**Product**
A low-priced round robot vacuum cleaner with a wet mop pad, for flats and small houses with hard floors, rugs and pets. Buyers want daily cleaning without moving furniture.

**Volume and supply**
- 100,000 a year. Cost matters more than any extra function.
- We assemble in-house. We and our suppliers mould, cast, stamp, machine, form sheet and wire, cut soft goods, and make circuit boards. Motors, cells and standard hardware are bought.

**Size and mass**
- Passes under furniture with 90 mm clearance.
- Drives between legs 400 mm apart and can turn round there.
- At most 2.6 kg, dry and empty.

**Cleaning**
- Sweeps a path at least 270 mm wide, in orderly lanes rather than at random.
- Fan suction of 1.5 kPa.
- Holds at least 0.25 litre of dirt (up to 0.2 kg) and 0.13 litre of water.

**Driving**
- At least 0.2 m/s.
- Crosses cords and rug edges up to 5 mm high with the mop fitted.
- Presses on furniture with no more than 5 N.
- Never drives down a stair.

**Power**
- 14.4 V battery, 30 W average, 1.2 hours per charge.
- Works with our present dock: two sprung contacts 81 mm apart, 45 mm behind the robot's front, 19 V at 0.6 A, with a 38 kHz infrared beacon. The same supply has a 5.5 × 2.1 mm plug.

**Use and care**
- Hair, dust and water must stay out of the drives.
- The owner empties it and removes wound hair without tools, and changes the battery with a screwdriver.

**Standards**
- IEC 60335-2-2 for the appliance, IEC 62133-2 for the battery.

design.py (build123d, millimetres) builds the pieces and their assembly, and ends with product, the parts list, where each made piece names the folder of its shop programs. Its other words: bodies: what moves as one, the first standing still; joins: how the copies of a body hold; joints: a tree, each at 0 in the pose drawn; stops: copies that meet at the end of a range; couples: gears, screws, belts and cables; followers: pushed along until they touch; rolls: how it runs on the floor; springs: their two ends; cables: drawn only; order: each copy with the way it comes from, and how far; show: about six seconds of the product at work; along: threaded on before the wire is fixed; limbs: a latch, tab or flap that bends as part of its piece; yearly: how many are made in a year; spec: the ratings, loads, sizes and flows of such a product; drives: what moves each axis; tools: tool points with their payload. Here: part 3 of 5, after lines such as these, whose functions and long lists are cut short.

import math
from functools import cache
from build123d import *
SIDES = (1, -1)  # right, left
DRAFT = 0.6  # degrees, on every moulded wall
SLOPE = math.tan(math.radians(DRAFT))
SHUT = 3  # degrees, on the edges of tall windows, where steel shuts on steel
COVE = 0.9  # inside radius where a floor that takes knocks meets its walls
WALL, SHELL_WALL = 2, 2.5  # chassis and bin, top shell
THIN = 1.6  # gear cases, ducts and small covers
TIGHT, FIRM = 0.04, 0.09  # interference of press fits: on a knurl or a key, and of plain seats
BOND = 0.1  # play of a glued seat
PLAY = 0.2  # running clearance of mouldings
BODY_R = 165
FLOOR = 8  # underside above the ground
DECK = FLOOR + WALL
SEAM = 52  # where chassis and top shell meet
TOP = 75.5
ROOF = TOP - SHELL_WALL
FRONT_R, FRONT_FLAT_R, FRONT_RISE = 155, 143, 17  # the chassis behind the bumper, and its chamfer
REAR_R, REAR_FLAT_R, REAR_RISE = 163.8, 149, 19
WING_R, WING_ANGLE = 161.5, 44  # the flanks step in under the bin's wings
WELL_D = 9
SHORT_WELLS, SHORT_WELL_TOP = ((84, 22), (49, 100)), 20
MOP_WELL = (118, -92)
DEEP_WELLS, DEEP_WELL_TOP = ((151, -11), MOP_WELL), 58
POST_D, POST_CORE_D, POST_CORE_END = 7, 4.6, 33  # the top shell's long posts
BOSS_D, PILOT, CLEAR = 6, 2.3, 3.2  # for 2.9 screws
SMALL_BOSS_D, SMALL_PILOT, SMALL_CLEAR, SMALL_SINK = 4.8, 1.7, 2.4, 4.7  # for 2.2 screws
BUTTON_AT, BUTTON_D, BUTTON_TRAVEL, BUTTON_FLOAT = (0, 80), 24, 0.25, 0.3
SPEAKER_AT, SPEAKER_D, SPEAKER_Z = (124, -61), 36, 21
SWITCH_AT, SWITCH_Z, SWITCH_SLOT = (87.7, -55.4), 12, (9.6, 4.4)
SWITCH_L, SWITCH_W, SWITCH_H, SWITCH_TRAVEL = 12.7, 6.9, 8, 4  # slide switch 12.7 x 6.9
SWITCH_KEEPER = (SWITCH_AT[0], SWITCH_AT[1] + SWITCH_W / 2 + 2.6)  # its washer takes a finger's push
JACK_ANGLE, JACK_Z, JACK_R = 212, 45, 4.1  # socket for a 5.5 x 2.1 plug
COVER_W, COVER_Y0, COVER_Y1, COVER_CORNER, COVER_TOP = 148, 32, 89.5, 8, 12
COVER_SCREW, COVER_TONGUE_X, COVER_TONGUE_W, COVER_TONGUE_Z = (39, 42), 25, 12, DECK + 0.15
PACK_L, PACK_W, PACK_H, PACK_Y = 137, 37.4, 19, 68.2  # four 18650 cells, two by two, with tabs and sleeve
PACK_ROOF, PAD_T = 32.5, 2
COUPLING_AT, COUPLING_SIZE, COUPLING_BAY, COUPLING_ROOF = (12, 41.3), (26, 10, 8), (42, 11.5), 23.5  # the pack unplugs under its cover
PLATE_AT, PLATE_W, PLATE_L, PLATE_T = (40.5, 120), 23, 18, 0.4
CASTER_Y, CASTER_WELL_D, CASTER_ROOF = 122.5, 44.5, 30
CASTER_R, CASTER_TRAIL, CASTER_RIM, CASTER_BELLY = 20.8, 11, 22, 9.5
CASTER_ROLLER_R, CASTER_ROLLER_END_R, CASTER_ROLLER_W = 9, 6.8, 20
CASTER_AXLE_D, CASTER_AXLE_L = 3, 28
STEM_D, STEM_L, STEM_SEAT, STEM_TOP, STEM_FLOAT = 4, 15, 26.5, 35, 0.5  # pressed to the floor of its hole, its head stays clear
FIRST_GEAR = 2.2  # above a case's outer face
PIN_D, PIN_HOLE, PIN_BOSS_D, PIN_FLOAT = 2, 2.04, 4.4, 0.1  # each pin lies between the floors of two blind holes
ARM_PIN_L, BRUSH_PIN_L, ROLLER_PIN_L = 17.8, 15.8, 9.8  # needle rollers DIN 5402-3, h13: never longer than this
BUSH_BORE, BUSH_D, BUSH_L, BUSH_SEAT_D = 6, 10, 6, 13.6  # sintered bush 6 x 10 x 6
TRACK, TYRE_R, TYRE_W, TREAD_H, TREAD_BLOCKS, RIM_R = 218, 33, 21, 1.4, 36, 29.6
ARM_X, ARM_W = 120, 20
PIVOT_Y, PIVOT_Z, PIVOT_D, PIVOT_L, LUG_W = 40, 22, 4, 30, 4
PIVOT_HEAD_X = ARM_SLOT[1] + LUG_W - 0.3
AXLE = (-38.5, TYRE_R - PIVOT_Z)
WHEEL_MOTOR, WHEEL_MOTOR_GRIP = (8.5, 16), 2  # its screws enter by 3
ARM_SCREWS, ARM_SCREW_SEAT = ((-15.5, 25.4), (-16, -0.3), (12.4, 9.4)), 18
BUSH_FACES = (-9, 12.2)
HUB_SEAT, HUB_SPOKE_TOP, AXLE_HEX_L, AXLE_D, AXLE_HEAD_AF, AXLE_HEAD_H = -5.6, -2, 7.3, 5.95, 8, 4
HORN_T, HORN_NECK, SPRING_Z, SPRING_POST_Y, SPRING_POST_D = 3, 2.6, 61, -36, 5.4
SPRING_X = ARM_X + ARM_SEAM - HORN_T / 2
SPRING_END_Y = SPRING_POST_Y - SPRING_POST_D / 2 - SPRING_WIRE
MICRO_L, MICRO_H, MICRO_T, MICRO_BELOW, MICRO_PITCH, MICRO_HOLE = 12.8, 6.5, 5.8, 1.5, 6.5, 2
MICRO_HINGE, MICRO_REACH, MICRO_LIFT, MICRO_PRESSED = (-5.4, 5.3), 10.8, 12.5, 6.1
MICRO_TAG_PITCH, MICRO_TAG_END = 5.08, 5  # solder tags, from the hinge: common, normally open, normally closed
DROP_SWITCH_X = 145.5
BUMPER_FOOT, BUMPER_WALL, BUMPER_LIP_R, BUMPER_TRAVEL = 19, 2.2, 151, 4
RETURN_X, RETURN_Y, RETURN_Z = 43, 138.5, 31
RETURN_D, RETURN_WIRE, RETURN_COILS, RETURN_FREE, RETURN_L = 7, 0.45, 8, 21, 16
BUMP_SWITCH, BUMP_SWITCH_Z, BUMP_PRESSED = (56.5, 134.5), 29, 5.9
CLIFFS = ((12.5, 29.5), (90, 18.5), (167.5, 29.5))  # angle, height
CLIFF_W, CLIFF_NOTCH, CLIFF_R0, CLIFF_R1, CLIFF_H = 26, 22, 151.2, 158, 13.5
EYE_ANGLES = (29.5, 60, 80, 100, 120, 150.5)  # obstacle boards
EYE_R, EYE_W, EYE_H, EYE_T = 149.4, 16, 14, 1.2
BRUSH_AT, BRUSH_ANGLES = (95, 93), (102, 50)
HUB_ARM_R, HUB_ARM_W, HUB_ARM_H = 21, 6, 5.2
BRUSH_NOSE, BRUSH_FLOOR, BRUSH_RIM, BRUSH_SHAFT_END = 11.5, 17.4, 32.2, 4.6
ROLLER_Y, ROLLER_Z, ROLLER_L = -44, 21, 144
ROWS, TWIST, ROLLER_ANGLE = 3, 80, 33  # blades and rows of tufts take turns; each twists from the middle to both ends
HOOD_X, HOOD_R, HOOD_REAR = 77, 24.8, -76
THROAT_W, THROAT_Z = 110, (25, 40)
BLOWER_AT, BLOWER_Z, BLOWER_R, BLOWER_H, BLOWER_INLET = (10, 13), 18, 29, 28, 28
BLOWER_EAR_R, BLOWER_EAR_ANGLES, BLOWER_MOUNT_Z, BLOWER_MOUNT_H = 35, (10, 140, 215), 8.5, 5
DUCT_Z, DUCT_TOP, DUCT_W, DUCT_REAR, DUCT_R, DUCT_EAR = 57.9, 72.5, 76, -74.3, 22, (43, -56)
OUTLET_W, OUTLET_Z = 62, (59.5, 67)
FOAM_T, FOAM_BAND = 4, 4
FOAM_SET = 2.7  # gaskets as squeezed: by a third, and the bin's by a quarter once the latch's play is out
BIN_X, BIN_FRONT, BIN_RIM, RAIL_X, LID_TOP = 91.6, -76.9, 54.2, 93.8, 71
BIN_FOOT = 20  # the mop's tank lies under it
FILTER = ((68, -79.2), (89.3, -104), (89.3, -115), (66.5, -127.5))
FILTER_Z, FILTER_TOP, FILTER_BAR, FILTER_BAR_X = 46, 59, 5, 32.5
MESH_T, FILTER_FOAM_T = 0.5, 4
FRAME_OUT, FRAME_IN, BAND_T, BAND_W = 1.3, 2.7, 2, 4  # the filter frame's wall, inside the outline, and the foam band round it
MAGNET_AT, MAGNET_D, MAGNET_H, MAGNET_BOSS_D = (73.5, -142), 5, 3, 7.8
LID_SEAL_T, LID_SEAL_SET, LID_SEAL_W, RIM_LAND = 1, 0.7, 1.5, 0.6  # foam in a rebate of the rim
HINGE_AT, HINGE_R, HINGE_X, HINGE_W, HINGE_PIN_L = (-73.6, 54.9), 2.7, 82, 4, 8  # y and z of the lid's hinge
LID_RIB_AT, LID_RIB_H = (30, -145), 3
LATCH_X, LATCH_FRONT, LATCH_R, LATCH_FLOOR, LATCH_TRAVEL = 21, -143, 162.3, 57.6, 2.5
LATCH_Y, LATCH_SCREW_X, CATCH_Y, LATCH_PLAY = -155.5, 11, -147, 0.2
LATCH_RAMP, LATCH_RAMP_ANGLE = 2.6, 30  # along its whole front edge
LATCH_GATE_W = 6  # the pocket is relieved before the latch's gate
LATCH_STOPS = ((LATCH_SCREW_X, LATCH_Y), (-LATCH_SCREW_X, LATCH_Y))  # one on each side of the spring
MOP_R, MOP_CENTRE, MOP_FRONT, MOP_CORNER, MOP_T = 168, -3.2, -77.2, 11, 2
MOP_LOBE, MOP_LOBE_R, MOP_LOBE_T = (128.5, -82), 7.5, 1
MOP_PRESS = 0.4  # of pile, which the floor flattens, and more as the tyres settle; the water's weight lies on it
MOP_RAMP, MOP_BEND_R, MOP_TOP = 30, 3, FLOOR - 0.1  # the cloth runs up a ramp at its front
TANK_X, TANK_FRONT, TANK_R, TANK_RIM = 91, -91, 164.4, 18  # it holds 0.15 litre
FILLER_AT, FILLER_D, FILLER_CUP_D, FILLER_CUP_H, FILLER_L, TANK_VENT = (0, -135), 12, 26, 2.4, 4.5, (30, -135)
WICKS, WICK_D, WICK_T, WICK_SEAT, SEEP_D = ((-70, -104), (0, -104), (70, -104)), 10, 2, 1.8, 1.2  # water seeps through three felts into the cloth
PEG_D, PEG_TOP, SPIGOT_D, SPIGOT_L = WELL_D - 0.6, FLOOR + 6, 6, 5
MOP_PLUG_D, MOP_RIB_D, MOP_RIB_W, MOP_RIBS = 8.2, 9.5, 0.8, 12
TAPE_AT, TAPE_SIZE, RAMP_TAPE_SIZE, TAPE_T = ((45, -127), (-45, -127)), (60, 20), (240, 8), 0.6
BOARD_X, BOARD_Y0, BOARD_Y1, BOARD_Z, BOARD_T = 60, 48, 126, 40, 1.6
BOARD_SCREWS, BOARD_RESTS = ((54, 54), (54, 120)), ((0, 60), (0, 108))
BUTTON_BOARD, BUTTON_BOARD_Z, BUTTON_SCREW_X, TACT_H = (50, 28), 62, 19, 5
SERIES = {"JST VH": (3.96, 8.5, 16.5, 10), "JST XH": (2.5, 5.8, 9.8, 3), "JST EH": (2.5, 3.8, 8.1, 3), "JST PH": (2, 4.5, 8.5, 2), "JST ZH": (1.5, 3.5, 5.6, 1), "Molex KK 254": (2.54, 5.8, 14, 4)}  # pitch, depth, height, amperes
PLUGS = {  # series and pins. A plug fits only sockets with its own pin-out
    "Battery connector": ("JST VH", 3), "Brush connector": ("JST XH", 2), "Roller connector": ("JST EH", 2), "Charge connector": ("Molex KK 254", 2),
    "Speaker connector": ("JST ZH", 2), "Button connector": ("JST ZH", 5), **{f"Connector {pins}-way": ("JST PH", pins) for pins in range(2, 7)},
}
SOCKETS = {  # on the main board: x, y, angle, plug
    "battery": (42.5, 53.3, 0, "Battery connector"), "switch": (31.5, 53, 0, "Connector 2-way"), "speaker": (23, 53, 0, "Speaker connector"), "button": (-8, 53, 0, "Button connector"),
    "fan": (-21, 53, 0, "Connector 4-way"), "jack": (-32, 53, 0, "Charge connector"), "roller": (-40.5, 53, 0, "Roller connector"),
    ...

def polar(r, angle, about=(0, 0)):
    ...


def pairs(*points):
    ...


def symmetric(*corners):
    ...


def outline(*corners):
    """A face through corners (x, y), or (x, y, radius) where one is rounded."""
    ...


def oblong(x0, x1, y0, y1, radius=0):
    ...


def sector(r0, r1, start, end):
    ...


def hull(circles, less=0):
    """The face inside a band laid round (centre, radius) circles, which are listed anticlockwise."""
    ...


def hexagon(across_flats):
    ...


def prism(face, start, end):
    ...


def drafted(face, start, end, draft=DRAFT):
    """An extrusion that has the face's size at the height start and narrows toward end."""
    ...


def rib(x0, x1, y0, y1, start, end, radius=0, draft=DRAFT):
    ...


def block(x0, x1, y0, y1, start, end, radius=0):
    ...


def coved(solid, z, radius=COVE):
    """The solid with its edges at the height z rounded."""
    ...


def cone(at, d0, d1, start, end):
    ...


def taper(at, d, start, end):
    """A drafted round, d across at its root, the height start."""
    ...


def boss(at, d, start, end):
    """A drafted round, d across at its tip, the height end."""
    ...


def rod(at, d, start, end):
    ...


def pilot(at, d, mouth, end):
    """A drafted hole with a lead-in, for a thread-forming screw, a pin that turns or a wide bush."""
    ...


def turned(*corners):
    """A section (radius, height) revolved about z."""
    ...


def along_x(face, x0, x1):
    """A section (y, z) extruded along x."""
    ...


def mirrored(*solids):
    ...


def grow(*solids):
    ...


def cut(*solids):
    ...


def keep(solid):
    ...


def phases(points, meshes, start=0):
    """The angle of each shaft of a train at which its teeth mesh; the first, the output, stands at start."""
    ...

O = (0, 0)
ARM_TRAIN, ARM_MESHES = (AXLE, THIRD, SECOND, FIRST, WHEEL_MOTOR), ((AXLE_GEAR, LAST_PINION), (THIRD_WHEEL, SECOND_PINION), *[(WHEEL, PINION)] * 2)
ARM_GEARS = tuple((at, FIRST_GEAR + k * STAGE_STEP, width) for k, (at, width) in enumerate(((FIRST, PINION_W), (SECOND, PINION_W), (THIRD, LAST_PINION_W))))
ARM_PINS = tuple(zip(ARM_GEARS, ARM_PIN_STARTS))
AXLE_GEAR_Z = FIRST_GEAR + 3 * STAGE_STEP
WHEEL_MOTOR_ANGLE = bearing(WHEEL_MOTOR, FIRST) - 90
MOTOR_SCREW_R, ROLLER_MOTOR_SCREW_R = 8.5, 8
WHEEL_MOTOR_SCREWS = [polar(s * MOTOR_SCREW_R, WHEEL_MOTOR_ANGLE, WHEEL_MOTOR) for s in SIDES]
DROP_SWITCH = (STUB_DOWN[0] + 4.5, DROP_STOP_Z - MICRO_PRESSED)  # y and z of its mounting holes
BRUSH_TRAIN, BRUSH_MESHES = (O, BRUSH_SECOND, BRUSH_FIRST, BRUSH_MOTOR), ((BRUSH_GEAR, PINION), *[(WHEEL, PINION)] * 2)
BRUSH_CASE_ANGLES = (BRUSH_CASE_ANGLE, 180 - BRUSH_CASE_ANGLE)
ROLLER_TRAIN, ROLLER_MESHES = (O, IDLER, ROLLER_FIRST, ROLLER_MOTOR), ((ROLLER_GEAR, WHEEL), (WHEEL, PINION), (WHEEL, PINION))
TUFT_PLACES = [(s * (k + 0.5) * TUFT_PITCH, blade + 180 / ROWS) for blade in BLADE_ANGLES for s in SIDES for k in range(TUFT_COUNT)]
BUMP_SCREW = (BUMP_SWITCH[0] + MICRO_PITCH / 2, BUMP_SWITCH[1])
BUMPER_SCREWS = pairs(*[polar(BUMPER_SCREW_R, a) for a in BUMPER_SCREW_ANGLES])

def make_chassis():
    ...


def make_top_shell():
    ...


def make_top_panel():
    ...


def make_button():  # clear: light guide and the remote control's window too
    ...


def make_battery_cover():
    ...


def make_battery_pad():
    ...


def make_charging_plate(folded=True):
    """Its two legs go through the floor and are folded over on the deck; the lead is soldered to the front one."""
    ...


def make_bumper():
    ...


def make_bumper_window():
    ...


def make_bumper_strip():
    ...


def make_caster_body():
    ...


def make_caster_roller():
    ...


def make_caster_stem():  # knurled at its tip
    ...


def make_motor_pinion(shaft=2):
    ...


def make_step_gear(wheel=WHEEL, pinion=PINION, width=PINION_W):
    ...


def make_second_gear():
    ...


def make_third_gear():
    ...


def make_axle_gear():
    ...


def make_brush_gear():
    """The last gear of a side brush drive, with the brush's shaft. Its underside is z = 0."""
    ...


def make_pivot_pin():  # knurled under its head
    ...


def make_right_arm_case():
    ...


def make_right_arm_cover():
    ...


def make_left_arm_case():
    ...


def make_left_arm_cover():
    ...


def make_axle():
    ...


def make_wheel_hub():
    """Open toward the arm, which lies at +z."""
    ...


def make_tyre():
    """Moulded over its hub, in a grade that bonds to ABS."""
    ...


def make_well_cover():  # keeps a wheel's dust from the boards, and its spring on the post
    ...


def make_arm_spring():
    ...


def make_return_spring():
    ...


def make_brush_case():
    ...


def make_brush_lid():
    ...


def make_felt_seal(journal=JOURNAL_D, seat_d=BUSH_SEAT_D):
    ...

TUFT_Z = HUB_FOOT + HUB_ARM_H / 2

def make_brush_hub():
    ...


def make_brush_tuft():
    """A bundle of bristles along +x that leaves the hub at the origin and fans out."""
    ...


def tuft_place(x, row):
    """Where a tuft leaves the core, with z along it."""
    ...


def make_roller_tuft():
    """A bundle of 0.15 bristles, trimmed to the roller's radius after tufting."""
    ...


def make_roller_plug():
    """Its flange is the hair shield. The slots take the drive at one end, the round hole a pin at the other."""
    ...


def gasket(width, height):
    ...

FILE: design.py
def make_outlet_gasket():
    return gasket(OUTLET_W, OUTLET_Z[1] - OUTLET_Z[0])


def make_blower_gasket():
    with BuildPart() as ring:
        with BuildSketch():
            Circle(BLOWER_INLET / 2 + 4.5)
            Circle(BLOWER_INLET / 2, mode=Mode.SUBTRACT)
        extrude(amount=FOAM_T)
    return ring.part


DUCT_HULL = (((3 - DUCT_W / 2, DUCT_REAR + 3), 3), ((DUCT_W / 2 - 3, DUCT_REAR + 3), 3), (BLOWER_AT, DUCT_R))


def make_duct_floor():
    top, collar = DUCT_Z + THIN, BLOWER_Z + BLOWER_H + FOAM_SET
    with BuildPart() as floor:
        grow(prism(hull(DUCT_HULL), DUCT_Z, top), *[prism(hull(((at, 4.5), ((at[0] * 0.6, at[1]), 7))), DUCT_Z, top) for at in pairs(DUCT_EAR)])
        grow(boss(BLOWER_AT, BLOWER_INLET + 6, DUCT_Z + 1, collar), rib(3 - DUCT_W / 2, DUCT_W / 2 - 3, DUCT_REAR, DUCT_REAR + THIN, DUCT_Z, OUTLET_Z[0] - FOAM_BAND))
        cut(taper(BLOWER_AT, BLOWER_INLET + 2, top, collar), *[rod(at, CLEAR, DUCT_Z, top) for at in pairs(DUCT_EAR)])
        with Locations(*[polar(DUCT_R - THIN - 1.3, a, BLOWER_AT) for a in (0, 90, 170)], *pairs((DUCT_W / 2 - THIN - 2, DUCT_REAR + THIN + 1.4))):  # pegs that locate the cover
            grow(taper(O, 2.2, top, top + 1.5))
    return floor.part


def duct_body(wall=0):
    return drafted(hull(DUCT_HULL, wall), DUCT_Z + THIN, DUCT_TOP - wall)


def duct_outlet():
    return rib(-OUTLET_W / 2, OUTLET_W / 2, DUCT_REAR - 1, DUCT_REAR + 3, DUCT_Z + THIN, OUTLET_Z[1], draft=SHUT)


def make_duct_cover():  # as welded, without the ridge that melts
    with BuildPart() as cover:
        grow(duct_body())
        fillet(cover.edges().group_by(Axis.Z)[-1], 1.2)
        cut(coved(duct_body(THIN), DUCT_TOP - THIN, THIN / 2), duct_outlet())
    return cover.part


# ---------------------------------------------------------------- bin
def bin_plan(wall):
    return oblong(wall - BIN_X, BIN_X - wall, -2 * BODY_R, BIN_FRONT - wall, 3.5 - wall)


def bin_body(wall=0):
    foot = BIN_FOOT + wall
    return coved(taper(O, 2 * (BODY_R - wall), BIN_RIM, foot).rotate(Axis.Z, 90) & drafted(bin_plan(wall), BIN_RIM, 0), foot)


def wings(end):
    return mirrored(drafted(sector(BODY_R - 2.5, BODY_R, 302, 360 - WING_ANGLE - 0.4), BIN_RIM, end))


def bin_wells():
    return [taper(at, MAGNET_D + 0.2, BIN_FOOT, BIN_RIM - MAGNET_H - 1.5) for at in pairs(MAGNET_AT)]


def bin_inlet_core():
    return Plane.XZ.offset(-BIN_FRONT + 3.5) * block(-THROAT_W / 2, THROAT_W / 2, *THROAT_Z, 0, -60, 2)


def rim_plan(less, start, end):
    """What lies inside the bin's rim by less, between two heights."""
    return rod(O, 2 * (BODY_R - less), start, end) & prism(bin_plan(less), start, end)


def hinge_cores(d, start):
    """The hinge pins' holes, from start outward."""
    return mirrored(Plane.YZ * rod(HINGE_AT, d, start, BODY_R))


BIN_HINGE_HOLE, LID_HINGE_HOLE = (PIN_D + PLAY, HINGE_X - 0.5), (PIN_D - TIGHT, HINGE_X - HINGE_W - 1)
HINGE_REAR, HINGE_FRONT, HINGE_FOOT, HINGE_TOP = (middle + s * HINGE_R for middle in HINGE_AT for s in (-1, 1))


def make_bin():
    with BuildPart() as box:
        grow(bin_body(), *wings(BIN_FOOT + 1.5))
        grow(*mirrored(block(BIN_X - 1, RAIL_X, -135, BIN_FRONT - 3, SEAM + 0.05, BIN_RIM)))  # rails
        cut(bin_body(WALL))
        grow(*[boss(at, MAGNET_BOSS_D, BIN_FOOT, BIN_RIM) & bin_body(WALL / 2) for at in pairs(MAGNET_AT)])
        cut(*bin_wells(), *[rod(at, MAGNET_D + BOND, BIN_RIM - MAGNET_H, BIN_RIM) for at in pairs(MAGNET_AT)], bin_inlet_core())
        # The seal's rebate and the hinge's lugs
        cut(rim_plan(RIM_LAND, BIN_RIM - LID_SEAL_SET, BIN_RIM + 1))
        root = BIN_FRONT - RIM_LAND / 2
        lug = outline((root, HINGE_FOOT), (HINGE_FRONT, HINGE_FOOT, 1.9), (HINGE_FRONT, HINGE_TOP, HINGE_R - 0.1), (HINGE_REAR, HINGE_TOP, HINGE_R - 0.1), (HINGE_REAR, BIN_RIM), (root, BIN_RIM))
        grow(*mirrored(along_x(lug, HINGE_X, HINGE_X + HINGE_W)))
        cut(*hinge_cores(*BIN_HINGE_HOLE))
    return box.part


def make_lid_seal():
    with BuildPart() as seal:
        grow(rim_plan(RIM_LAND, 0, LID_SEAL_T))
        cut(rim_plan(RIM_LAND + LID_SEAL_W, 0, LID_SEAL_T))
    return seal.part


def filter_plan(less=0):
    face = outline(*symmetric(*FILTER))
    return Face(face.outer_wire().offset_2d(-less, kind=Kind.INTERSECTION)) if less else face


def lid_body(wall=0):
    return taper(O, 2 * (BODY_R - wall), BIN_RIM, LID_TOP - wall).rotate(Axis.Z, 90) & drafted(bin_plan(wall), BIN_RIM, LID_TOP)


def latch_plan(more=0):
    """The latch's outline; with more, its pocket's."""
    x, r = LATCH_X + more, LATCH_R + more
    corner = (x, -math.sqrt(r * r - x * x))
    sides = Wire.make_polygon([corner, (x, LATCH_FRONT + more), (-x, LATCH_FRONT + more), (-x, corner[1])], close=False)
    return Face(Wire([*sides.edges(), Edge.make_three_point_arc((-x, corner[1]), (0, -r), corner)]))


def latch_pocket():
    relief = rib(-LATCH_GATE_W / 2, LATCH_GATE_W / 2, LATCH_FRONT - 1, LATCH_FRONT + LATCH_PLAY + 0.8, LID_TOP, LATCH_FLOOR)
    return drafted(latch_plan(LATCH_PLAY), LID_TOP, LATCH_FLOOR) + relief


def latch_peg_core():
    return taper((0, LATCH_Y), 1.8, LATCH_FLOOR - THIN, LATCH_FLOOR + 2.8)


def lid_outlet_core():
    return Plane.XZ.offset(-BIN_FRONT + 3.5) * block(-OUTLET_W / 2, OUTLET_W / 2, *OUTLET_Z, 0, -60, 2)


def make_bin_lid():
    under = LID_TOP - WALL
    with BuildPart() as lid:
        grow(lid_body(), *wings(LID_TOP))
        with BuildPart(mode=Mode.SUBTRACT):  # hollow round the filter's well and the latch's pocket
            grow(coved(lid_body(WALL), under))
            cut(drafted(filter_plan(-THIN - 0.3), LID_TOP, BIN_RIM), drafted(latch_plan(LATCH_PLAY + WALL), LID_TOP, LATCH_FLOOR - THIN))
            cut(*[boss(at, MAGNET_BOSS_D, LID_TOP, BIN_RIM) for at in pairs(MAGNET_AT)])
        cut(drafted(filter_plan(), BIN_RIM, under), drafted(filter_plan(-0.5), BIN_RIM, BIN_RIM + 1.2, 30), latch_pocket(), lid_outlet_core())
        wall = Rot(0, 0, 285) * Pos(BODY_R - WALL, 0)  # tabs that lead it into the bin, and the hinge's knuckles
        grow(*mirrored(wall * rib(-5, 1, -0.9, 0.9, under + 1, BIN_RIM), wall * rib(-4.8, -0.3, -0.7, 0.7, BIN_RIM, BIN_RIM - 3, draft=3)))
        knuckle = outline((BIN_FRONT - 1, BIN_RIM), (HINGE_REAR, BIN_RIM), (HINGE_REAR, HINGE_FOOT, 1.9), (HINGE_FRONT, HINGE_FOOT, 1.9), (HINGE_FRONT, HINGE_TOP, HINGE_R - 0.1), (BIN_FRONT - 1, HINGE_TOP))
        grow(*mirrored(along_x(knuckle, HINGE_X - PLAY - HINGE_W, HINGE_X - PLAY)))
        cut(*hinge_cores(*LID_HINGE_HOLE))
        (x, y), foot = LID_RIB_AT, under - LID_RIB_H  # ribs that brace the latch's pocket
        braces = (rib(x - 0.6, x + 0.6, -BODY_R, y, under + 1, foot), rib(LATCH_X + 1, x, y - 0.6, y + 0.6, under + 1, foot), boss(LID_RIB_AT, 3, under + 1, foot - 0.5))
        grow(*mirrored(*[brace & lid_body(WALL / 2) for brace in braces]))
        grow(*mirrored(rib(FILTER_BAR_X + 8, FILTER_BAR_X + 9.4, FILTER[3][1] - 0.5, FILTER[3][1] + 26, under + 1, FILTER_TOP)))  # stops for the filter
        with Locations(*pairs(MAGNET_AT)):
            cut(rod(O, MAGNET_D + BOND, BIN_RIM, BIN_RIM + MAGNET_H), taper(O, MAGNET_D - 0.8, BIN_RIM, under))
        grow(boss((0, LATCH_Y), 4, LATCH_FLOOR - 1, LATCH_FLOOR + 4))  # the spring's peg
        cut(latch_peg_core(), *[rod(at, 5.7, LATCH_FLOOR - THIN, LATCH_FLOOR) for at in LATCH_STOPS])
    return lid.part


LATCH_ROOF = LATCH_FLOOR + RETURN_L


def latch_body(wall=0):
    """A low cap that passes under the top shell's catch, and the pad for the thumb behind it."""
    foot, plan = LATCH_FLOOR + LATCH_TRAVEL, latch_plan(-wall)
    pad = rib(-BODY_R, BODY_R, -2 * BODY_R, CATCH_Y - 2.3 - wall, foot, TOP + 1)
    knee = (LATCH_FRONT - LATCH_RAMP - wall / 4, LID_TOP - 0.2 - wall)
    toe = polar(2 * LATCH_RAMP, -LATCH_RAMP_ANGLE, knee)
    low = outline((-BODY_R, foot), (toe[0], foot), toe, knee, (-BODY_R, knee[1]))
    return drafted(plan, foot, LATCH_ROOF + THIN - wall) & (pad + along_x(low, -BODY_R, BODY_R))


def make_bin_latch():
    low = LID_TOP - 0.2
    with BuildPart() as latch:
        grow(latch_body())
        cut(latch_body(THIN))
        grow(along_x(outline((LATCH_FRONT - 0.3, low - 1.8), (LATCH_FRONT - 0.3, low - 0.2), (CATCH_Y + 0.9, ROOF - 0.3), (CATCH_Y, ROOF - 0.3), (CATCH_Y, low - 0.5)), -10, 10))  # tooth
        grow(boss((0, LATCH_Y), 4, LATCH_ROOF + 1, LATCH_ROOF - 5), *[boss(at, 5.2, LATCH_ROOF + 1, LATCH_FLOOR - THIN) for at in LATCH_STOPS])
        cut(*[pilot(at, PILOT, LATCH_FLOOR - THIN, LATCH_ROOF) for at in LATCH_STOPS])
    return latch.part


def make_filter_frame():
    with BuildPart() as frame:
        grow(prism(filter_plan(), FILTER_Z, FILTER_Z + 1.5), drafted(filter_plan(FRAME_OUT), FILTER_Z + 1.5, FILTER_TOP))
        cut(drafted(filter_plan(FRAME_IN), FILTER_TOP, FILTER_Z + 1.5))
        with BuildPart(mode=Mode.SUBTRACT):  # three windows between a border and two bars
            (x, y), side = FILTER[0], FILTER_BAR
            grow(prism(outline(*symmetric((x - side, y - FRAME_IN - 1), (FILTER[1][0] - side + 0.5, -109.5), (FILTER[3][0] - 1.5, FILTER[3][1] + side))), FILTER_Z, FILTER_Z + 2))
            cut(*mirrored(block(FILTER_BAR_X - side / 2, FILTER_BAR_X + side / 2, -BODY_R, 0, 0, TOP)))
    return frame.part


def make_filter_band():  # seals the frame in the lid and holds it there
    with BuildPart() as band:
        grow(prism(filter_plan(FRAME_OUT + 0.1 - BAND_T), 0, BAND_W))
        cut(prism(filter_plan(FRAME_OUT + 0.1), 0, BAND_W))
    return band.part


def make_filter_mesh():
    with BuildPart() as mesh:
        grow(prism(filter_plan(FRAME_IN + 0.25), 0, MESH_T))
    return mesh.part


def make_filter_foam():
    with BuildPart() as foam:
        grow(prism(filter_plan(FRAME_IN + 0.15), 0, FILTER_FOAM_T))
    return foam.part


PLEAT_Z = FILTER_Z + 1.5 + MESH_T + FILTER_FOAM_T


def make_pleated_filter():
    height, pitch = FILTER_TOP - PLEAT_Z - 0.05, 5
    ridges = [(k * pitch / 2, 0.2 if k % 2 else height - 1.4) for k in range(-38, 39)]
    with BuildPart() as pleats:
        grow(Plane.XZ * prism(outline(*ridges, *[(x, z + 1.2) for x, z in reversed(ridges)]), 0, BODY_R))
        keep(prism(filter_plan(FRAME_IN + 0.6), 0, height))
        grow(prism(filter_plan(FRAME_IN + 0.08), 0, height) - prism(filter_plan(FRAME_IN + 1.2), 0, height))
    return pleats.part


def make_inlet_flap():
    with BuildPart() as flap:
        with BuildSketch():
            RectangleRounded(THROAT_W + 6, THROAT_Z[1] - THROAT_Z[0] + 7, 2)
        extrude(amount=0.5)
    return flap.part


# ---------------------------------------------------------------- mop
PAD_CLOTH = MOP_T + MOP_PRESS
RAMP_SIN, RAMP_COS = math.sin(math.radians(MOP_RAMP)), math.cos(math.radians(MOP_RAMP))
MOP_LEG = (MOP_TOP - MOP_T - MOP_BEND_R * (1 - RAMP_COS)) / RAMP_SIN  # of cloth on the ramp
MOP_KNEE = MOP_FRONT - MOP_LEG * RAMP_COS - (MOP_BEND_R + PAD_CLOTH) * RAMP_SIN  # where it leaves the floor
MOP_BEND = math.radians(MOP_RAMP) * (MOP_BEND_R + PAD_CLOTH / 2)


def mop_plan(less=0, front=MOP_FRONT):
    with BuildSketch() as plan:
        with Locations((0, MOP_CENTRE)):
            Circle(MOP_R - less)
        with Locations((0, front - less)):
            Rectangle(2 * MOP_R, MOP_R, align=(Align.CENTER, Align.MAX), mode=Mode.INTERSECT)
        fillet(plan.vertices().group_by(Axis.Y)[-1], MOP_CORNER - less)
    return plan.face()


def mop_cloth():
    """The pad as it is cut, flat."""
    return prism(mop_plan(front=MOP_KNEE + MOP_BEND + MOP_LEG), 0, PAD_CLOTH)


def make_mop_pad():
    cloth, bend = mop_cloth(), Axis((0, MOP_KNEE, PAD_CLOTH + MOP_BEND_R), (1, 0, 0))
    sole, leg = (cloth & block(-MOP_R, MOP_R, y0, y1, 0, PAD_CLOTH) for y0, y1 in ((-2 * MOP_R, MOP_KNEE), (MOP_KNEE + MOP_BEND, 0)))
    with BuildPart() as pad:
        grow(sole, Solid.revolve(sole.faces().sort_by(Axis.Y)[-1], MOP_RAMP, bend), (Pos(0, -MOP_BEND, 0) * leg).rotate(bend, MOP_RAMP))
    return pad.part


TAPE_GAP = 2 * TAPE_T  # between the cloth and the carrier, where tapes join them
SOLE_TOP, TANK_TOP = MOP_T + WALL, TANK_RIM + THIN


def ramp_y(z, above=0):
    """Where the cloth's back has the height z on the ramp, or a face so far above it."""
    return MOP_KNEE + MOP_BEND_R * (1 - RAMP_COS) / RAMP_SIN + ((z - MOP_T) * RAMP_COS - above) / RAMP_SIN


def tank_plan(less=0):
    with BuildSketch() as plan:
        Circle(TANK_R - less)
        add(oblong(less - TANK_X, TANK_X - less, -2 * TANK_R, TANK_FRONT - less), mode=Mode.INTERSECT)
        fillet(plan.vertices(), 6 - less)
    return plan.face()


def under_ramp():
    crest = MOP_TOP - 0.5
    return along_x(outline((ramp_y(MOP_T, TAPE_GAP), MOP_T), (0, MOP_T), (0, crest), (ramp_y(crest, TAPE_GAP), crest)), -2 * MOP_R, 2 * MOP_R)


def sole_pockets(wall=0):
    """For the tapes and the wicks; with wall, their backs."""
    length, width = TAPE_SIZE[0] / 2 + 0.3 + wall, TAPE_SIZE[1] / 2 + 0.3 + wall
    return [*[block(x - length, x + length, y - width, y + width, MOP_T, MOP_T + TAPE_GAP + wall, 0.5 + wall) for x, y in TAPE_AT],
            *[rod(at, WICK_D - 0.3 + 2 * wall, MOP_T, MOP_T + WICK_SEAT + wall) for at in WICKS]]


def make_mop_carrier():
    """A sole that lies flat on the cloth and hangs on two pegs, with the water tank on its back. All but its lobes"""
    back, lobe_z = TAPE_GAP + WALL, MOP_TOP - MOP_LOBE_T
    tip = ramp_y(MOP_TOP - 0.5, TAPE_GAP)
    section = outline((-2 * MOP_R, MOP_T), (tip, MOP_T), (tip, MOP_TOP), (ramp_y(MOP_TOP, back), MOP_TOP), (ramp_y(SOLE_TOP, back), SOLE_TOP), (-2 * MOP_R, SOLE_TOP))
    with BuildPart() as carrier:
        grow(prism(mop_plan(0.6), 0, FLOOR))
        keep(along_x(section, -MOP_R, MOP_R))
        grow(drafted(tank_plan(), TANK_RIM, SOLE_TOP - 1, -DRAFT))
        cut(coved(drafted(tank_plan(THIN), TANK_RIM, SOLE_TOP), SOLE_TOP))
        with Locations(*pairs(MOP_WELL)):  # pegs in two of the chassis's screw wells take the drag
            grow(taper(O, WELL_D + 3, SOLE_TOP - 1, FLOOR), taper(O, PEG_D, FLOOR, PEG_TOP), taper(O, SPIGOT_D, PEG_TOP, PEG_TOP + SPIGOT_L))
            cut(taper(O, PEG_D - 3.4, MOP_T, PEG_TOP - 1.5), taper(O, SPIGOT_D - 3, PEG_TOP - 1.5, PEG_TOP + SPIGOT_L - 1.5))
        grow(*sole_pockets(THIN))
        cut(under_ramp(), *sole_pockets(), *[rod(at, SEEP_D, MOP_T, TANK_RIM) for at in WICKS])
        grow(*[rod(at, 2 * MOP_LOBE_R, lobe_z, MOP_TOP) & block(-MOP_R, MOP_R, ramp_y(MOP_TOP, TAPE_GAP + WALL / 2), 0, 0, FLOOR) for at in pairs(MOP_LOBE)])
    return carrier.part


FILLER_SEAT = TANK_TOP - FILLER_CUP_H


def filler_core():
    return coved(taper(FILLER_AT, FILLER_CUP_D, TANK_TOP, FILLER_SEAT), FILLER_SEAT) + pilot(FILLER_AT, FILLER_D, FILLER_SEAT, FILLER_SEAT - FILLER_L)


def make_tank_lid():
    """Welded on by ultrasound."""
    with BuildPart() as lid:
        grow(prism(tank_plan(), TANK_RIM, TANK_TOP), prism(tank_plan(THIN + 0.15), TANK_RIM - 1.5, TANK_RIM) - prism(tank_plan(THIN + 1.3), 0, TANK_TOP))
        grow(coved(taper(FILLER_AT, FILLER_CUP_D + 2 * THIN, TANK_RIM, FILLER_SEAT - THIN), FILLER_SEAT - THIN, COVE + THIN / 2), taper(FILLER_AT, FILLER_D + 2 * THIN, FILLER_SEAT, FILLER_SEAT - FILLER_L))
        cut(filler_core(), rod(TANK_VENT, SEEP_D, TANK_RIM, TANK_TOP))
    return lid.part


def make_tank_stopper():
    """A hollow stopper with a tab for a fingernail."""
    r = FILLER_D / 2 + 0.2
    with BuildPart() as stopper:
        grow(prism(hull(((O, r + 1.8), ((8, 0), 3))), 0, THIN), turned((0, 0), (r, 0), (r - 0.04, 1 - FILLER_L), (r - 0.7, -FILLER_L), (0, -FILLER_L)))
        cut(taper(O, 2 * (r - THIN), -FILLER_L, 0))
    return stopper.part


def make_wick():
    with BuildPart() as wick:
        Cylinder(WICK_D / 2, WICK_T, align=(Align.CENTER, Align.CENTER, Align.MIN))
    return wick.part


def make_mop_plug():
    """A cap of 65 Shore A on a peg. Only its thin ribs touch the well, and hold some 12 N."""
    r, crest, top = MOP_PLUG_D / 2, MOP_RIB_D / 2, SPIGOT_L + 1.5
    crests = turned((0, 0), (crest, 0), (crest - 0.03, 2.5), (r - 0.3, SPIGOT_L), (0, SPIGOT_L))
    with BuildPart() as cap:
        grow(turned((0, 0), (r, 0), (r - 0.07, top, 0.8), (0, top)))
        with PolarLocations(0, MOP_RIBS):
            grow(rib(r - 1, crest + 1, -MOP_RIB_W / 2, MOP_RIB_W / 2, 0, top) & crests)
        cut(taper(O, SPIGOT_D + BOND / 2, 0, SPIGOT_L + BOND))
    return cap.part


def make_tape(size):
    with BuildPart() as tape:
        Box(*size, TAPE_T, align=(Align.CENTER, Align.CENTER, Align.MIN))
    return tape.part


# ---------------------------------------------------------------- boards
def make_main_board():
    with BuildPart() as board:
        with BuildSketch():
            add(oblong(-BOARD_X, BOARD_X, BOARD_Y0, BOARD_Y1, 3))
            with Locations(*pairs(*BOARD_SCREWS)):
                Circle(CLEAR / 2, mode=Mode.SUBTRACT)
            with Locations(*pairs(SHORT_WELLS[1])):
                Circle(POST_D / 2 + 1.5, mode=Mode.SUBTRACT)
            with Locations((SOCKETS["battery"][0], SOCKETS["battery"][1] + 0.55)):  # for the battery socket's pins
                with GridLocations(SERIES["JST VH"][0], 1, 3, 1):
                    Circle(0.85, mode=Mode.SUBTRACT)
        extrude(amount=BOARD_T)
    return board.part


def make_button_board():
    with BuildPart() as board:
        with BuildSketch():
            RectangleRounded(*BUTTON_BOARD, 2)
            with Locations(*pairs((BUTTON_SCREW_X, 0))):
                Circle(SMALL_CLEAR / 2, mode=Mode.SUBTRACT)
        extrude(amount=BOARD_T)
    return board.part


def make_obstacle_board():
    with BuildPart() as board:
        with BuildSketch():
            RectangleRounded(EYE_W, EYE_H, 0.5)
        extrude(amount=EYE_T)
    return board.part


# ---------------------------------------------------------------- bought parts
def make_screw(d, length, head_d, head_h, point):
    """A pan head screw with a cross recess; a tapping screw has a long point."""
    tip = 0.1 * d if point else 0.38 * d
    run = 0.8 * d if point else 0.12 * d
    with BuildPart() as screw:
        grow(turned((0, -length), (tip, -length), (d / 2, run - length), (d / 2, 0), (head_d / 2, 0), (head_d / 2, head_h, 0.5 * head_h), (0, head_h)))
        with PolarLocations(0, 2, angular_range=180):
            cut(Plane.XZ * prism(outline((-0.28 * head_d, head_h), (0, 0.15 * head_h), (0.28 * head_d, head_h)), -0.06 * head_d, 0.06 * head_d))
    return screw.part


def make_pin(d, length):
    with BuildPart() as pin:
        Cylinder(d / 2, length, align=(Align.CENTER, Align.CENTER, Align.MIN))
        chamfer(pin.edges().filter_by(GeomType.CIRCLE), min(d, 2 * length - 2) / 10)
    return pin.part


def make_ring(inner, outer, height, edge=0):
    with BuildPart() as ring:
        with BuildSketch():
            Circle(outer / 2)
            Circle(inner / 2, mode=Mode.SUBTRACT)
        extrude(amount=height)
        if edge:
            chamfer(ring.edges().filter_by(GeomType.CIRCLE), edge)
    return ring.part


def make_motor(d, length, nose_d, nose_h, shaft, thread, screw_r, tags=2):
    """A brushed motor's can: its front lies on z = 0, its screws along x."""
    with BuildPart() as motor:
        grow(turned((0, nose_h), (nose_d / 2, nose_h), (nose_d / 2, 0), (d / 2, 0, 0.9), (d / 2, 4 - length), (d / 2 - 0.5, 4 - length), (d / 2 - 0.5, -length),
                    (nose_d / 2, -length), (nose_d / 2, -length - 1.5), (0, -length - 1.5)))
        with Locations(*pairs((0.33 * d, 0))):
            grow(block(-0.2, 0.2, -1.2, 1.2, -length - tags, -length))  # terminals
        cut(rod(O, shaft + 0.04, -length - 2, nose_h), *[rod(at, thread, -4, 0) for at in pairs((screw_r, 0))])
    return motor.part


def make_motor_shaft(d, start, knurl, end):
    """A straight knurl from the height knurl bites into the pinion."""
    with BuildPart() as shaft:
        grow(rod(O, d, start, knurl), cone(O, d - 0.1, d - 0.5, end - 0.3, end))
        grow(prism(outline(*[polar(d / 2 + (-0.06 if k % 2 else 0.025), 11.25 * k) for k in range(32)]), knurl, end - 0.3))
    return shaft.part


WHEEL_MOTOR_L, BRUSH_MOTOR_L, ROLLER_MOTOR_L = 30.8, 19.5, 37.8


def make_encoder_board():
    back = -WHEEL_MOTOR_L - 2
    with BuildPart() as board:
        grow(rod(O, 23, back - 1.2, back))
        cut(rod(O, 4, back - 2, back))
        grow(block(-8.4, -6.8, -2, 2, back - 4.2, back - 1), block(7, 10.2, -5, 5, back - 4.8, back - 1))  # Hall switch, socket
    return board.part


def make_blower():
    """Brushless motor below, scroll above, the inlet on top and the outlet toward +x."""
    foot = BLOWER_MOUNT_Z + 1.5
    with BuildPart() as blower:
        grow(rod(O, 38, 0, foot), rod(O, 2 * BLOWER_R, foot, BLOWER_H), block(0, 38, 0.1 - BLOWER_R, -12, foot, BLOWER_H))
        grow(*[prism(hull(((polar(BLOWER_EAR_R, a), 5), (polar(BLOWER_R - 6, a), 7))), foot, foot + 2) for a in BLOWER_EAR_ANGLES])
        cut(rod(O, 2 * BLOWER_R - 3, foot + 2, BLOWER_H - 1.5), block(0, 40, 1.7 - BLOWER_R, -13.5, foot + 2, BLOWER_H - 1.5), rod(O, BLOWER_INLET, foot + 2, BLOWER_H))
        cut(rod(O, 3.06, 2, foot + 2), *[rod(polar(BLOWER_EAR_R, a), 6, 0, BLOWER_H) for a in BLOWER_EAR_ANGLES])
    return blower.part


def make_impeller():
    low, high = BLOWER_MOUNT_Z + 4, BLOWER_H - 2.2
    with BuildPart() as impeller:
        grow(turned((0, 2.1), (1.5, 2.1), (1.5, low), (23, low), (23, low + 1), (7, low + 1), (2, low + 7), (0, low + 7)))
        with BuildSketch(Plane.XY.offset(low + 1)):
            with PolarLocations(0, 9):
                SlotArc(Edge.make_three_point_arc((12, 0), polar(16.5, -32), polar(22, -62)), 1)  # swept back: it turns anticlockwise, seen from its inlet
        extrude(amount=high - low - 1.5)
        cut(turned((12.5, high + 1), (12.5, high - 0.5), (24, high - 4.6), (24, high + 1)))
        grow(turned((12.5, high), (12.5, high - 1), (23, high - 4.8), (23, high - 3.8)))  # shroud
    return impeller.part


def make_blower_mount():
    with BuildPart() as mount:
        grow(turned((1.5, 0), (4.5, 0), (4.5, 1.5), (3, 1.5), (3, 3.5), (4.5, 3.5), (4.5, BLOWER_MOUNT_H), (1.5, BLOWER_MOUNT_H)))
    return mount.part


def make_battery():
    with BuildPart() as pack:
        with BuildSketch(Plane.YZ):
            with Locations(*pairs(((PACK_W - PACK_H) / 2, PACK_H / 2))):
                Circle(PACK_H / 2)
            with Locations((0, PACK_H / 2)):
                Rectangle(PACK_W - PACK_H, PACK_H - 2)
        extrude(amount=PACK_L / 2, both=True)
    return pack.part


def make_battery_coupling():
    length, width, height = COUPLING_SIZE
    with BuildPart() as coupling:
        grow(block(-length / 2, 3, -width / 2, width / 2, 0, height - 1.5), block(3, length / 2, 0.8 - width / 2, width / 2 - 0.8, 0.8, height - 2.3))
        grow(block(-2, 8, -2, 2, height - 2.5, height))  # latch
    return coupling.part


def make_microswitch():
    top = MICRO_H - MICRO_BELOW
    with BuildPart() as case:
        grow(block(-MICRO_L / 2, MICRO_L / 2, -MICRO_BELOW, top, 0, MICRO_T))
        cut(*[rod((s * MICRO_PITCH / 2, 0), MICRO_HOLE, 0, MICRO_T) for s in SIDES], block(-2.75, -0.25, top - 2.8, top, 2.05, 3.75), rod(MICRO_HINGE, 1.3, 1.2, 4.6))
        grow(*[block(x - 0.25, x + 0.25, -MICRO_TAG_END, -MICRO_BELOW, 2.3, 3.5) for x in (-MICRO_TAG_PITCH, 0, MICRO_TAG_PITCH)])  # terminals
    return case.part


def make_microswitch_lever():
    with BuildPart() as lever:
        with Locations(Location((*MICRO_HINGE, MICRO_T / 2), (0, 0, MICRO_LIFT))):
            Cylinder(0.6, 3.2)
            Box(MICRO_REACH, 0.3, 3.2, align=(Align.MIN, Align.CENTER, Align.CENTER))
        with Locations(Location((-1.5, 5.05, MICRO_T / 2), (90, 0, 0))):
            Cylinder(0.8, 2.1)  # plunger
    return lever.part


def make_slide_switch():
    """Its lever points to -z from the face z = 0."""
    with BuildPart() as body:
        grow(block(-SWITCH_L / 2, SWITCH_L / 2, -SWITCH_W / 2, SWITCH_W / 2, 0, SWITCH_H))
        cut(block(-2.1 - SWITCH_TRAVEL / 2, 2.1 + SWITCH_TRAVEL / 2, -1.6, 1.6, 0, 1))
        grow(*[block(x - 0.6, x + 0.6, -0.2, 0.2, SWITCH_H, SWITCH_H + 3.2) for x in (-4.7, 0, 4.7)])
    return body.part


def make_slide_switch_lever():
    with BuildPart() as lever:
        grow(block(-2, 2, -1.5, 1.5, -4, 0.95))
    return lever.part


def make_tact_switch():
    with BuildPart() as body:
        grow(block(-3, 3, -3, 3, 0, 3.5))
        cut(rod(O, 3.6, 2.5 - BUTTON_TRAVEL, 3.5))
    return body.part


def make_tact_plunger():
    with BuildPart() as plunger:
        grow(rod(O, 3.5, 2.5, TACT_H))
    return plunger.part


def make_speaker():
    """Its rim lies on z = 0 and it sounds toward -z."""
    with BuildPart() as speaker:
        grow(turned((15.6, 0), (SPEAKER_D / 2, 0), (SPEAKER_D / 2, 1.2), (15.3, 1.2), (14.9, 3.5), (8, 3.5), (8, 5.5, 0.5), (0, 5.5), (0, 1), (5.8, 2.4), (12, 0.7), (15.6, 0.7)))
        grow(block(-3, 3, 8.6, 14, 3.5, 4.1))  # solder tags
    return speaker.part


def make_jack():
    with BuildPart() as jack:
        grow(turned((0, -13), (3.25, -13), (3.25, -8), (4, -8), (4, 0), (5, 0), (5, 2), (2.9, 2), (2.9, -7), (1, -7), (1, 0), (0, 0)))
    return jack.part


def make_jack_nut():
    with BuildPart() as nut:
        grow(prism(hexagon(13), 0, 4))
        cut(rod(O, 8, 0, 4))
    return nut.part


def make_cliff_sensor():
    """An infrared pair in a dark case, whose ends are grooved for a wall; x runs outward from the robot's centre."""
    with BuildPart() as sensor:
        grow(block(CLIFF_R0, CLIFF_R1, -CLIFF_W / 2, CLIFF_W / 2, 0, CLIFF_H, 0.6))
        cut(*[block(FRONT_R - 2.6, FRONT_R + 0.1, min(s * CLIFF_NOTCH / 2, s * CLIFF_W), max(s * CLIFF_NOTCH / 2, s * CLIFF_W), 0, CLIFF_H) for s in SIDES])
        cut(*[rod((CLIFF_R1 - 1.7, s * 5), 2.6, 0, 1.5) for s in SIDES])  # emitter and receiver
    return sensor.part


def make_connector(plug):
    """A shrouded header with its keyed plug in it."""
    series, pins = PLUGS[plug]
    pitch, depth, height, _ = SERIES[series]
    half, shroud = (pins - 1) * pitch / 2 + min(pitch, 2), min(6, height - 1.1)
    with BuildPart() as connector:
        grow(block(-half, half, -depth / 2, depth / 2, 0, shroud), block(0.5 - half, half - 0.5, 0.5 - depth / 2, depth / 2 - 0.5, shroud, height))
        cut(*[block(s * (half - 1.4) - 0.4, s * (half - 1.4) + 0.4, -depth / 2, 0.5 - depth / 2, 2, shroud) for s in SIDES])  # keyways
    return connector.part


# ---------------------------------------------------------------- places
UP, DOWN, AHEAD, BACK = (0, 0, 1), (0, 0, -1), (0, 1, 0), (0, -1, 0)
ARM_PHASES = phases(ARM_TRAIN, ARM_MESHES)
ROLLER_PHASES = phases(ROLLER_TRAIN, ROLLER_MESHES)
BRUSH_PHASES = {s: phases(BRUSH_TRAIN, BRUSH_MESHES, hub - case) for s, hub, case in zip(SIDES, BRUSH_ANGLES, BRUSH_CASE_ANGLES)}
ROLLER_PLACE = Location((0, ROLLER_Y, ROLLER_Z), (ROLLER_ANGLE, 0, 0))
JACK_PLACE = Rot(0, 0, JACK_ANGLE) * Location((REAR_R + SLOPE * (JACK_Z + 5 - REAR_RISE), 0, JACK_Z), (0, 90, 0))
BRUSH_LID_TOP = BRUSH_RIM + THIN
TUFT_WAYS = [(ROLLER_PLACE * tuft_place(*at)) for at in TUFT_PLACES]
BRISTLE_PLACES = [Location((s * BRUSH_AT[0], BRUSH_AT[1], TUFT_Z), (0, 0, a + 120 * k)) * Pos(HUB_ARM_R, 0, 0) for s, a in zip(SIDES, BRUSH_ANGLES) for k in range(3)]


def facing(point, way, x_dir=None):
    return Plane(point, x_dir=x_dir, z_dir=way).location


INLET_Z = sum(THROAT_Z) / 2
INLET_PLACE = facing((0, BIN_FRONT - SLOPE * (BIN_RIM - INLET_Z) + FOAM_SET, INLET_Z), (0, -1, SLOPE), (1, 0, 0))
FLAP_Z = INLET_Z + 1.5
FLAP_PLACE = facing((0, BIN_FRONT - WALL - SLOPE * (BIN_RIM - FLAP_Z), FLAP_Z), (0, -1, SLOPE), (1, 0, 0))


def on_arm(s, at, depth, angle=0):
    return facing((s * (ARM_X + depth), PIVOT_Y + at[0], PIVOT_Z + at[1]), (s, 0, 0), (0, *polar(1, angle)))


def on_roller_case(at, depth, angle=0):
    return facing((-HOOD_X - depth, ROLLER_Y + at[0], ROLLER_Z + at[1]), (-1, 0, 0), (0, *polar(1, angle)))


def on_brush_case(s, at, z, angle=0, inverted=False):
    case = Location((s * BRUSH_AT[0], BRUSH_AT[1], 0), (0, 0, BRUSH_CASE_ANGLES[s < 0]))
    return case * Location((*at, z), (0, 0, angle)) * Rot(180 * inverted, 0, 0)

def bump_switch(s):
    return facing((s * BUMP_SWITCH[0], BUMP_SWITCH[1], BUMP_SWITCH_Z + MICRO_T * (s < 0)), (0, 0, s), (s, 0, 0))


def drop_switch(s):
    return facing((s * DROP_SWITCH_X + MICRO_T / 2, *DROP_SWITCH), (-1, 0, 0), BACK)


def eye_place(angle):
    return Rot(0, 0, angle) * facing((EYE_R, 0, SEAM - EYE_H / 2), (1, 0, 0), AHEAD)


def sockets(plug):
    return [Location((x, y, BOARD_Z + BOARD_T), (0, 0, a)) for x, y, a, kind in SOCKETS.values() if kind == plug]


def on_ramp(above):
    """The middle of the tape that holds the cloth's front edge, so far above the cloth."""
    z = MOP_T + MOP_BEND_R * (1 - RAMP_COS)
    return Location((0, ramp_y(z), z), (MOP_RAMP, 0, 0)) * Pos(0, RAMP_TAPE_SIZE[1] / 2, above)


if __name__ == "__main__":
    screw, long_screw, small_screw = make_screw(2.9, 9.5, 5.5, 2.4, True), make_screw(2.9, 13, 5.5, 2.4, True), make_screw(2.2, 6.5, 4.2, 1.83, True)
    bush, washer, magnet, tape = make_ring(BUSH_BORE, BUSH_D, BUSH_L, 0.3), make_ring(3.2, 7, 0.5), make_pin(MAGNET_D, MAGNET_H), make_tape(TAPE_SIZE)
    step_gear, pinion, third_gear, axle_gear, axle, hub, tyre = make_step_gear(), make_motor_pinion(), make_third_gear(), make_axle_gear(), make_axle(), make_wheel_hub(), make_tyre()
    wheel_motor, wheel_shaft = make_motor(24.4, WHEEL_MOTOR_L, 6.4, 1.6, 2, 3, MOTOR_SCREW_R), make_motor_shaft(2, -WHEEL_MOTOR_L - 6.5, 2, 7.5)
    brush_motor, brush_shaft = make_motor(32, BRUSH_MOTOR_L, 6.4, 1.6, 2, 2, MOTOR_SCREW_R), make_motor_shaft(2, -BRUSH_MOTOR_L, 3, 7.5)
    brush_case, brush_lid, brush_gear, brush_hub, brush_tuft = make_brush_case(), make_brush_lid(), make_brush_gear(), make_brush_hub(), make_brush_tuft()
    micro, micro_lever, return_spring, arm_spring = make_microswitch(), make_microswitch_lever(), make_return_spring(), make_arm_spring()
    wick, tuft, plug, plate, cliff, eye, mount = make_wick(), make_roller_tuft(), make_roller_plug(), make_charging_plate(), make_cliff_sensor(), make_obstacle_board(), make_blower_mount()
    encoder, encoder_magnet, felt, arm_pin, brush_pin, pivot_pin = make_encoder_board(), make_ring(2, 12, 2.5), make_felt_seal(), make_pin(PIN_D, ARM_PIN_L), make_pin(PIN_D, BRUSH_PIN_L), make_pivot_pin()
    m3x5, m3x6, m25x8, m2x4 = make_screw(3, 5, 5.6, 2.4, False), make_screw(3, 6, 5.6, 2.4, False), make_screw(2.5, 8, 5, 2.1, False), make_screw(2, 4, 4, 1.6, False)
    well_cover, connector = make_well_cover(), {kind: make_connector(kind) for kind in PLUGS}
    short_screw, second_gear, ramp_tape, hinge_pin = make_screw(2.9, 6.5, 5.5, 2.4, True), make_second_gear(), make_tape(RAMP_TAPE_SIZE), make_pin(PIN_D, HINGE_PIN_L)
    wheel_depth = TRACK / 2 - ARM_X
    assembly = Compound(children=[
        Location() * make_chassis(),  # Chassis-1
        Location() * make_top_shell(),  # Top shell-1
        Location((0, 0, TOP)) * make_top_panel(),  # Top panel-1
        *[facing((*at, top), DOWN) * screw for wells, top in ((SHORT_WELLS, SHORT_WELL_TOP), (DEEP_WELLS, DEEP_WELL_TOP)) for at in pairs(*wells)],  # Shell screw
        Location((*BUTTON_AT, ROOF)) * make_button(),  # Button-1
        Location((*BUTTON_AT, BUTTON_BOARD_Z)) * make_button_board(),  # Button board-1
        Location((*BUTTON_AT, BUTTON_BOARD_Z + BOARD_T)) * make_tact_switch(),  # Tact switch-1
        Location((*BUTTON_AT, BUTTON_BOARD_Z + BOARD_T)) * make_tact_plunger(),  # Tact plunger-1
        *[facing((*at, BUTTON_BOARD_Z), DOWN) * small_screw for at in pairs((BUTTON_SCREW_X, BUTTON_AT[1]))],  # Button board screw

        Location() * make_bumper(),  # Bumper-1
        Location() * make_bumper_window(),  # Bumper window-1
        Location() * make_bumper_strip(),  # Bumper strip-1
        *[facing((*at, BUMPER_FOOT - WALL), DOWN) * small_screw for at in BUMPER_SCREWS],  # Strip screw
        *[facing((s * RETURN_X, RETURN_Y, RETURN_Z), AHEAD) * return_spring for s in SIDES],  # Return spring
        Location((0, LATCH_Y, LATCH_FLOOR)) * return_spring,  # Return spring-3
        *[place(s) * micro for place in (bump_switch, drop_switch) for s in SIDES],  # Microswitch
        *[place(s) * micro_lever for place in (bump_switch, drop_switch) for s in SIDES],  # Microswitch lever
        *[Location((*at, BUMP_SWITCH_Z + MICRO_T)) * make_screw(1.7, 12, 3.2, 1.41, True) for at in pairs(BUMP_SCREW)],  # Switch screw
        *[Location((0, 0, z), (0, 0, a)) * cliff for a, z in CLIFFS],  # Cliff sensor
        *[eye_place(a) * eye for a in EYE_ANGLES],  # Obstacle board

        Location((0, PACK_Y, COVER_TOP)) * make_battery(),  # Battery-1
        Location((*COUPLING_AT, COVER_TOP)) * make_battery_coupling(),  # Battery coupling-1
        Location((0, PACK_Y, PACK_ROOF - PAD_T)) * make_battery_pad(),  # Battery pad-1
        Location() * make_battery_cover(),  # Battery cover-1
        *[facing((*at, DECK), DOWN) * small_screw for at in pairs(COVER_SCREW)],  # Cover screw
        *[Location((*at, FLOOR - PLATE_T)) * plate for at in pairs(PLATE_AT)],  # Charging plate
        Location((0, 0, BOARD_Z)) * make_main_board(),  # Main board-1
        *[Location((*at, BOARD_Z + BOARD_T)) * short_screw for at in pairs(*BOARD_SCREWS)],  # Board screw
        *[place * connector["Battery connector"] for place in sockets("Battery connector")],  # Battery connector
        *[place * connector["Brush connector"] for place in sockets("Brush connector")],  # Brush connector
        *[place * connector["Roller connector"] for place in sockets("Roller connector")],  # Roller connector
        *[place * connector["Charge connector"] for place in sockets("Charge connector")],  # Charge connector
        *[place * connector["Speaker connector"] for place in sockets("Speaker connector")],  # Speaker connector
        *[place * connector["Button connector"] for place in sockets("Button connector")],  # Button connector
        *[place * connector["Connector 2-way"] for place in sockets("Connector 2-way")],  # Connector 2-way
        *[place * connector["Connector 3-way"] for place in sockets("Connector 3-way")],  # Connector 3-way
        *[place * connector["Connector 4-way"] for place in sockets("Connector 4-way")],  # Connector 4-way
        *[place * connector["Connector 5-way"] for place in sockets("Connector 5-way")],  # Connector 5-way
        *[place * connector["Connector 6-way"] for place in sockets("Connector 6-way")],  # Connector 6-way
        Location((*SPEAKER_AT, SPEAKER_Z)) * make_speaker(),  # Speaker-1
        Location((*SWITCH_AT, SWITCH_Z)) * make_slide_switch(),  # Main switch-1
        Location((SWITCH_AT[0] - SWITCH_TRAVEL / 2, SWITCH_AT[1], SWITCH_Z)) * make_slide_switch_lever(),  # Main switch lever-1
        Location((*SWITCH_KEEPER, SWITCH_Z + SWITCH_H)) * washer,  # Keeper washer-1
        Location((*SWITCH_KEEPER, SWITCH_Z + SWITCH_H + 0.5)) * screw,  # Keeper screw-1
        JACK_PLACE * make_jack(),  # Charging jack-1
        JACK_PLACE * Pos(0, 0, -WALL - 4.3) * make_jack_nut(),  # Jack nut-1

        Location((0, CASTER_Y, 0)) * make_caster_body(),  # Caster body-1
        Location((0, CASTER_Y, STEM_TOP + STEM_FLOAT)) * make_caster_stem(),  # Caster stem-1
        Location((0, CASTER_Y + CASTER_TRAIL, CASTER_ROLLER_R), (0, 90, 0)) * make_caster_roller(),  # Caster roller-1
        Location((-CASTER_AXLE_L / 2, CASTER_Y + CASTER_TRAIL, CASTER_ROLLER_R), (0, 90, 0)) * make_pin(CASTER_AXLE_D, CASTER_AXLE_L),  # Caster axle-1

        on_arm(1, O, 0) * make_right_arm_case(),  # Right arm case-1
        on_arm(1, O, 0) * make_right_arm_cover(),  # Right arm cover-1
        on_arm(1, O, -2 * ARM_X) * make_left_arm_case(),  # Left arm case-1
        on_arm(1, O, -2 * ARM_X) * make_left_arm_cover(),  # Left arm cover-1
        *[on_arm(s, at, ARM_SCREW_SEAT) * small_screw for s in SIDES for at in ARM_SCREWS],  # Arm screw
        *[on_arm(s, O, PIVOT_HEAD_X - ARM_X) * pivot_pin for s in SIDES],  # Pivot pin
        *[on_arm(s, WHEEL_MOTOR, 0, WHEEL_MOTOR_ANGLE) * wheel_motor for s in SIDES],  # Wheel motor
        *[on_arm(s, WHEEL_MOTOR, 0) * wheel_shaft for s in SIDES],  # Wheel motor shaft
        *[on_arm(s, WHEEL_MOTOR, 0, WHEEL_MOTOR_ANGLE) * encoder for s in SIDES],  # Encoder board
        *[on_arm(s, WHEEL_MOTOR, -WHEEL_MOTOR_L - 6.3) * encoder_magnet for s in SIDES],  # Encoder magnet
        *[on_arm(s, at, WHEEL_MOTOR_GRIP) * m3x5 for s in SIDES for at in WHEEL_MOTOR_SCREWS],  # Wheel motor screw
        *[on_arm(s, at, start) * arm_pin for s in SIDES for (at, _, _), start in ARM_PINS],  # Arm gear pin
        *[on_arm(s, WHEEL_MOTOR, FIRST_GEAR, ARM_PHASES[4]) * pinion for s in SIDES],  # Motor pinion
        *[on_arm(s, *ARM_GEARS[0][:2], ARM_PHASES[3]) * step_gear for s in SIDES],  # Step gear
        *[on_arm(s, *ARM_GEARS[1][:2], ARM_PHASES[2]) * second_gear for s in SIDES],  # Second gear
        *[on_arm(s, *ARM_GEARS[2][:2], ARM_PHASES[1]) * third_gear for s in SIDES],  # Third gear
        *[on_arm(s, AXLE, AXLE_GEAR_Z) * axle_gear for s in SIDES],  # Axle gear
        *[on_arm(s, AXLE, depth) * bush for s in SIDES for depth in (BUSH_FACES[0], BUSH_FACES[1] - BUSH_L)],  # Bush
        *[on_arm(s, AXLE, wheel_depth + HUB_SEAT) * axle for s in SIDES],  # Axle
        *[on_arm(s, AXLE, wheel_depth) * hub for s in SIDES],  # Wheel hub
        *[on_arm(s, AXLE, wheel_depth) * tyre for s in SIDES],  # Tyre
        *[on_arm(s, AXLE, wheel_depth + HUB_SEAT - 1.8) * Rot(180, 0, 0) * m3x6 for s in SIDES],  # Wheel screw
        *[facing((s * SPRING_X, SPRING_END_Y, SPRING_Z), AHEAD, (1, 0, 0)) * arm_spring for s in SIDES],  # Arm spring
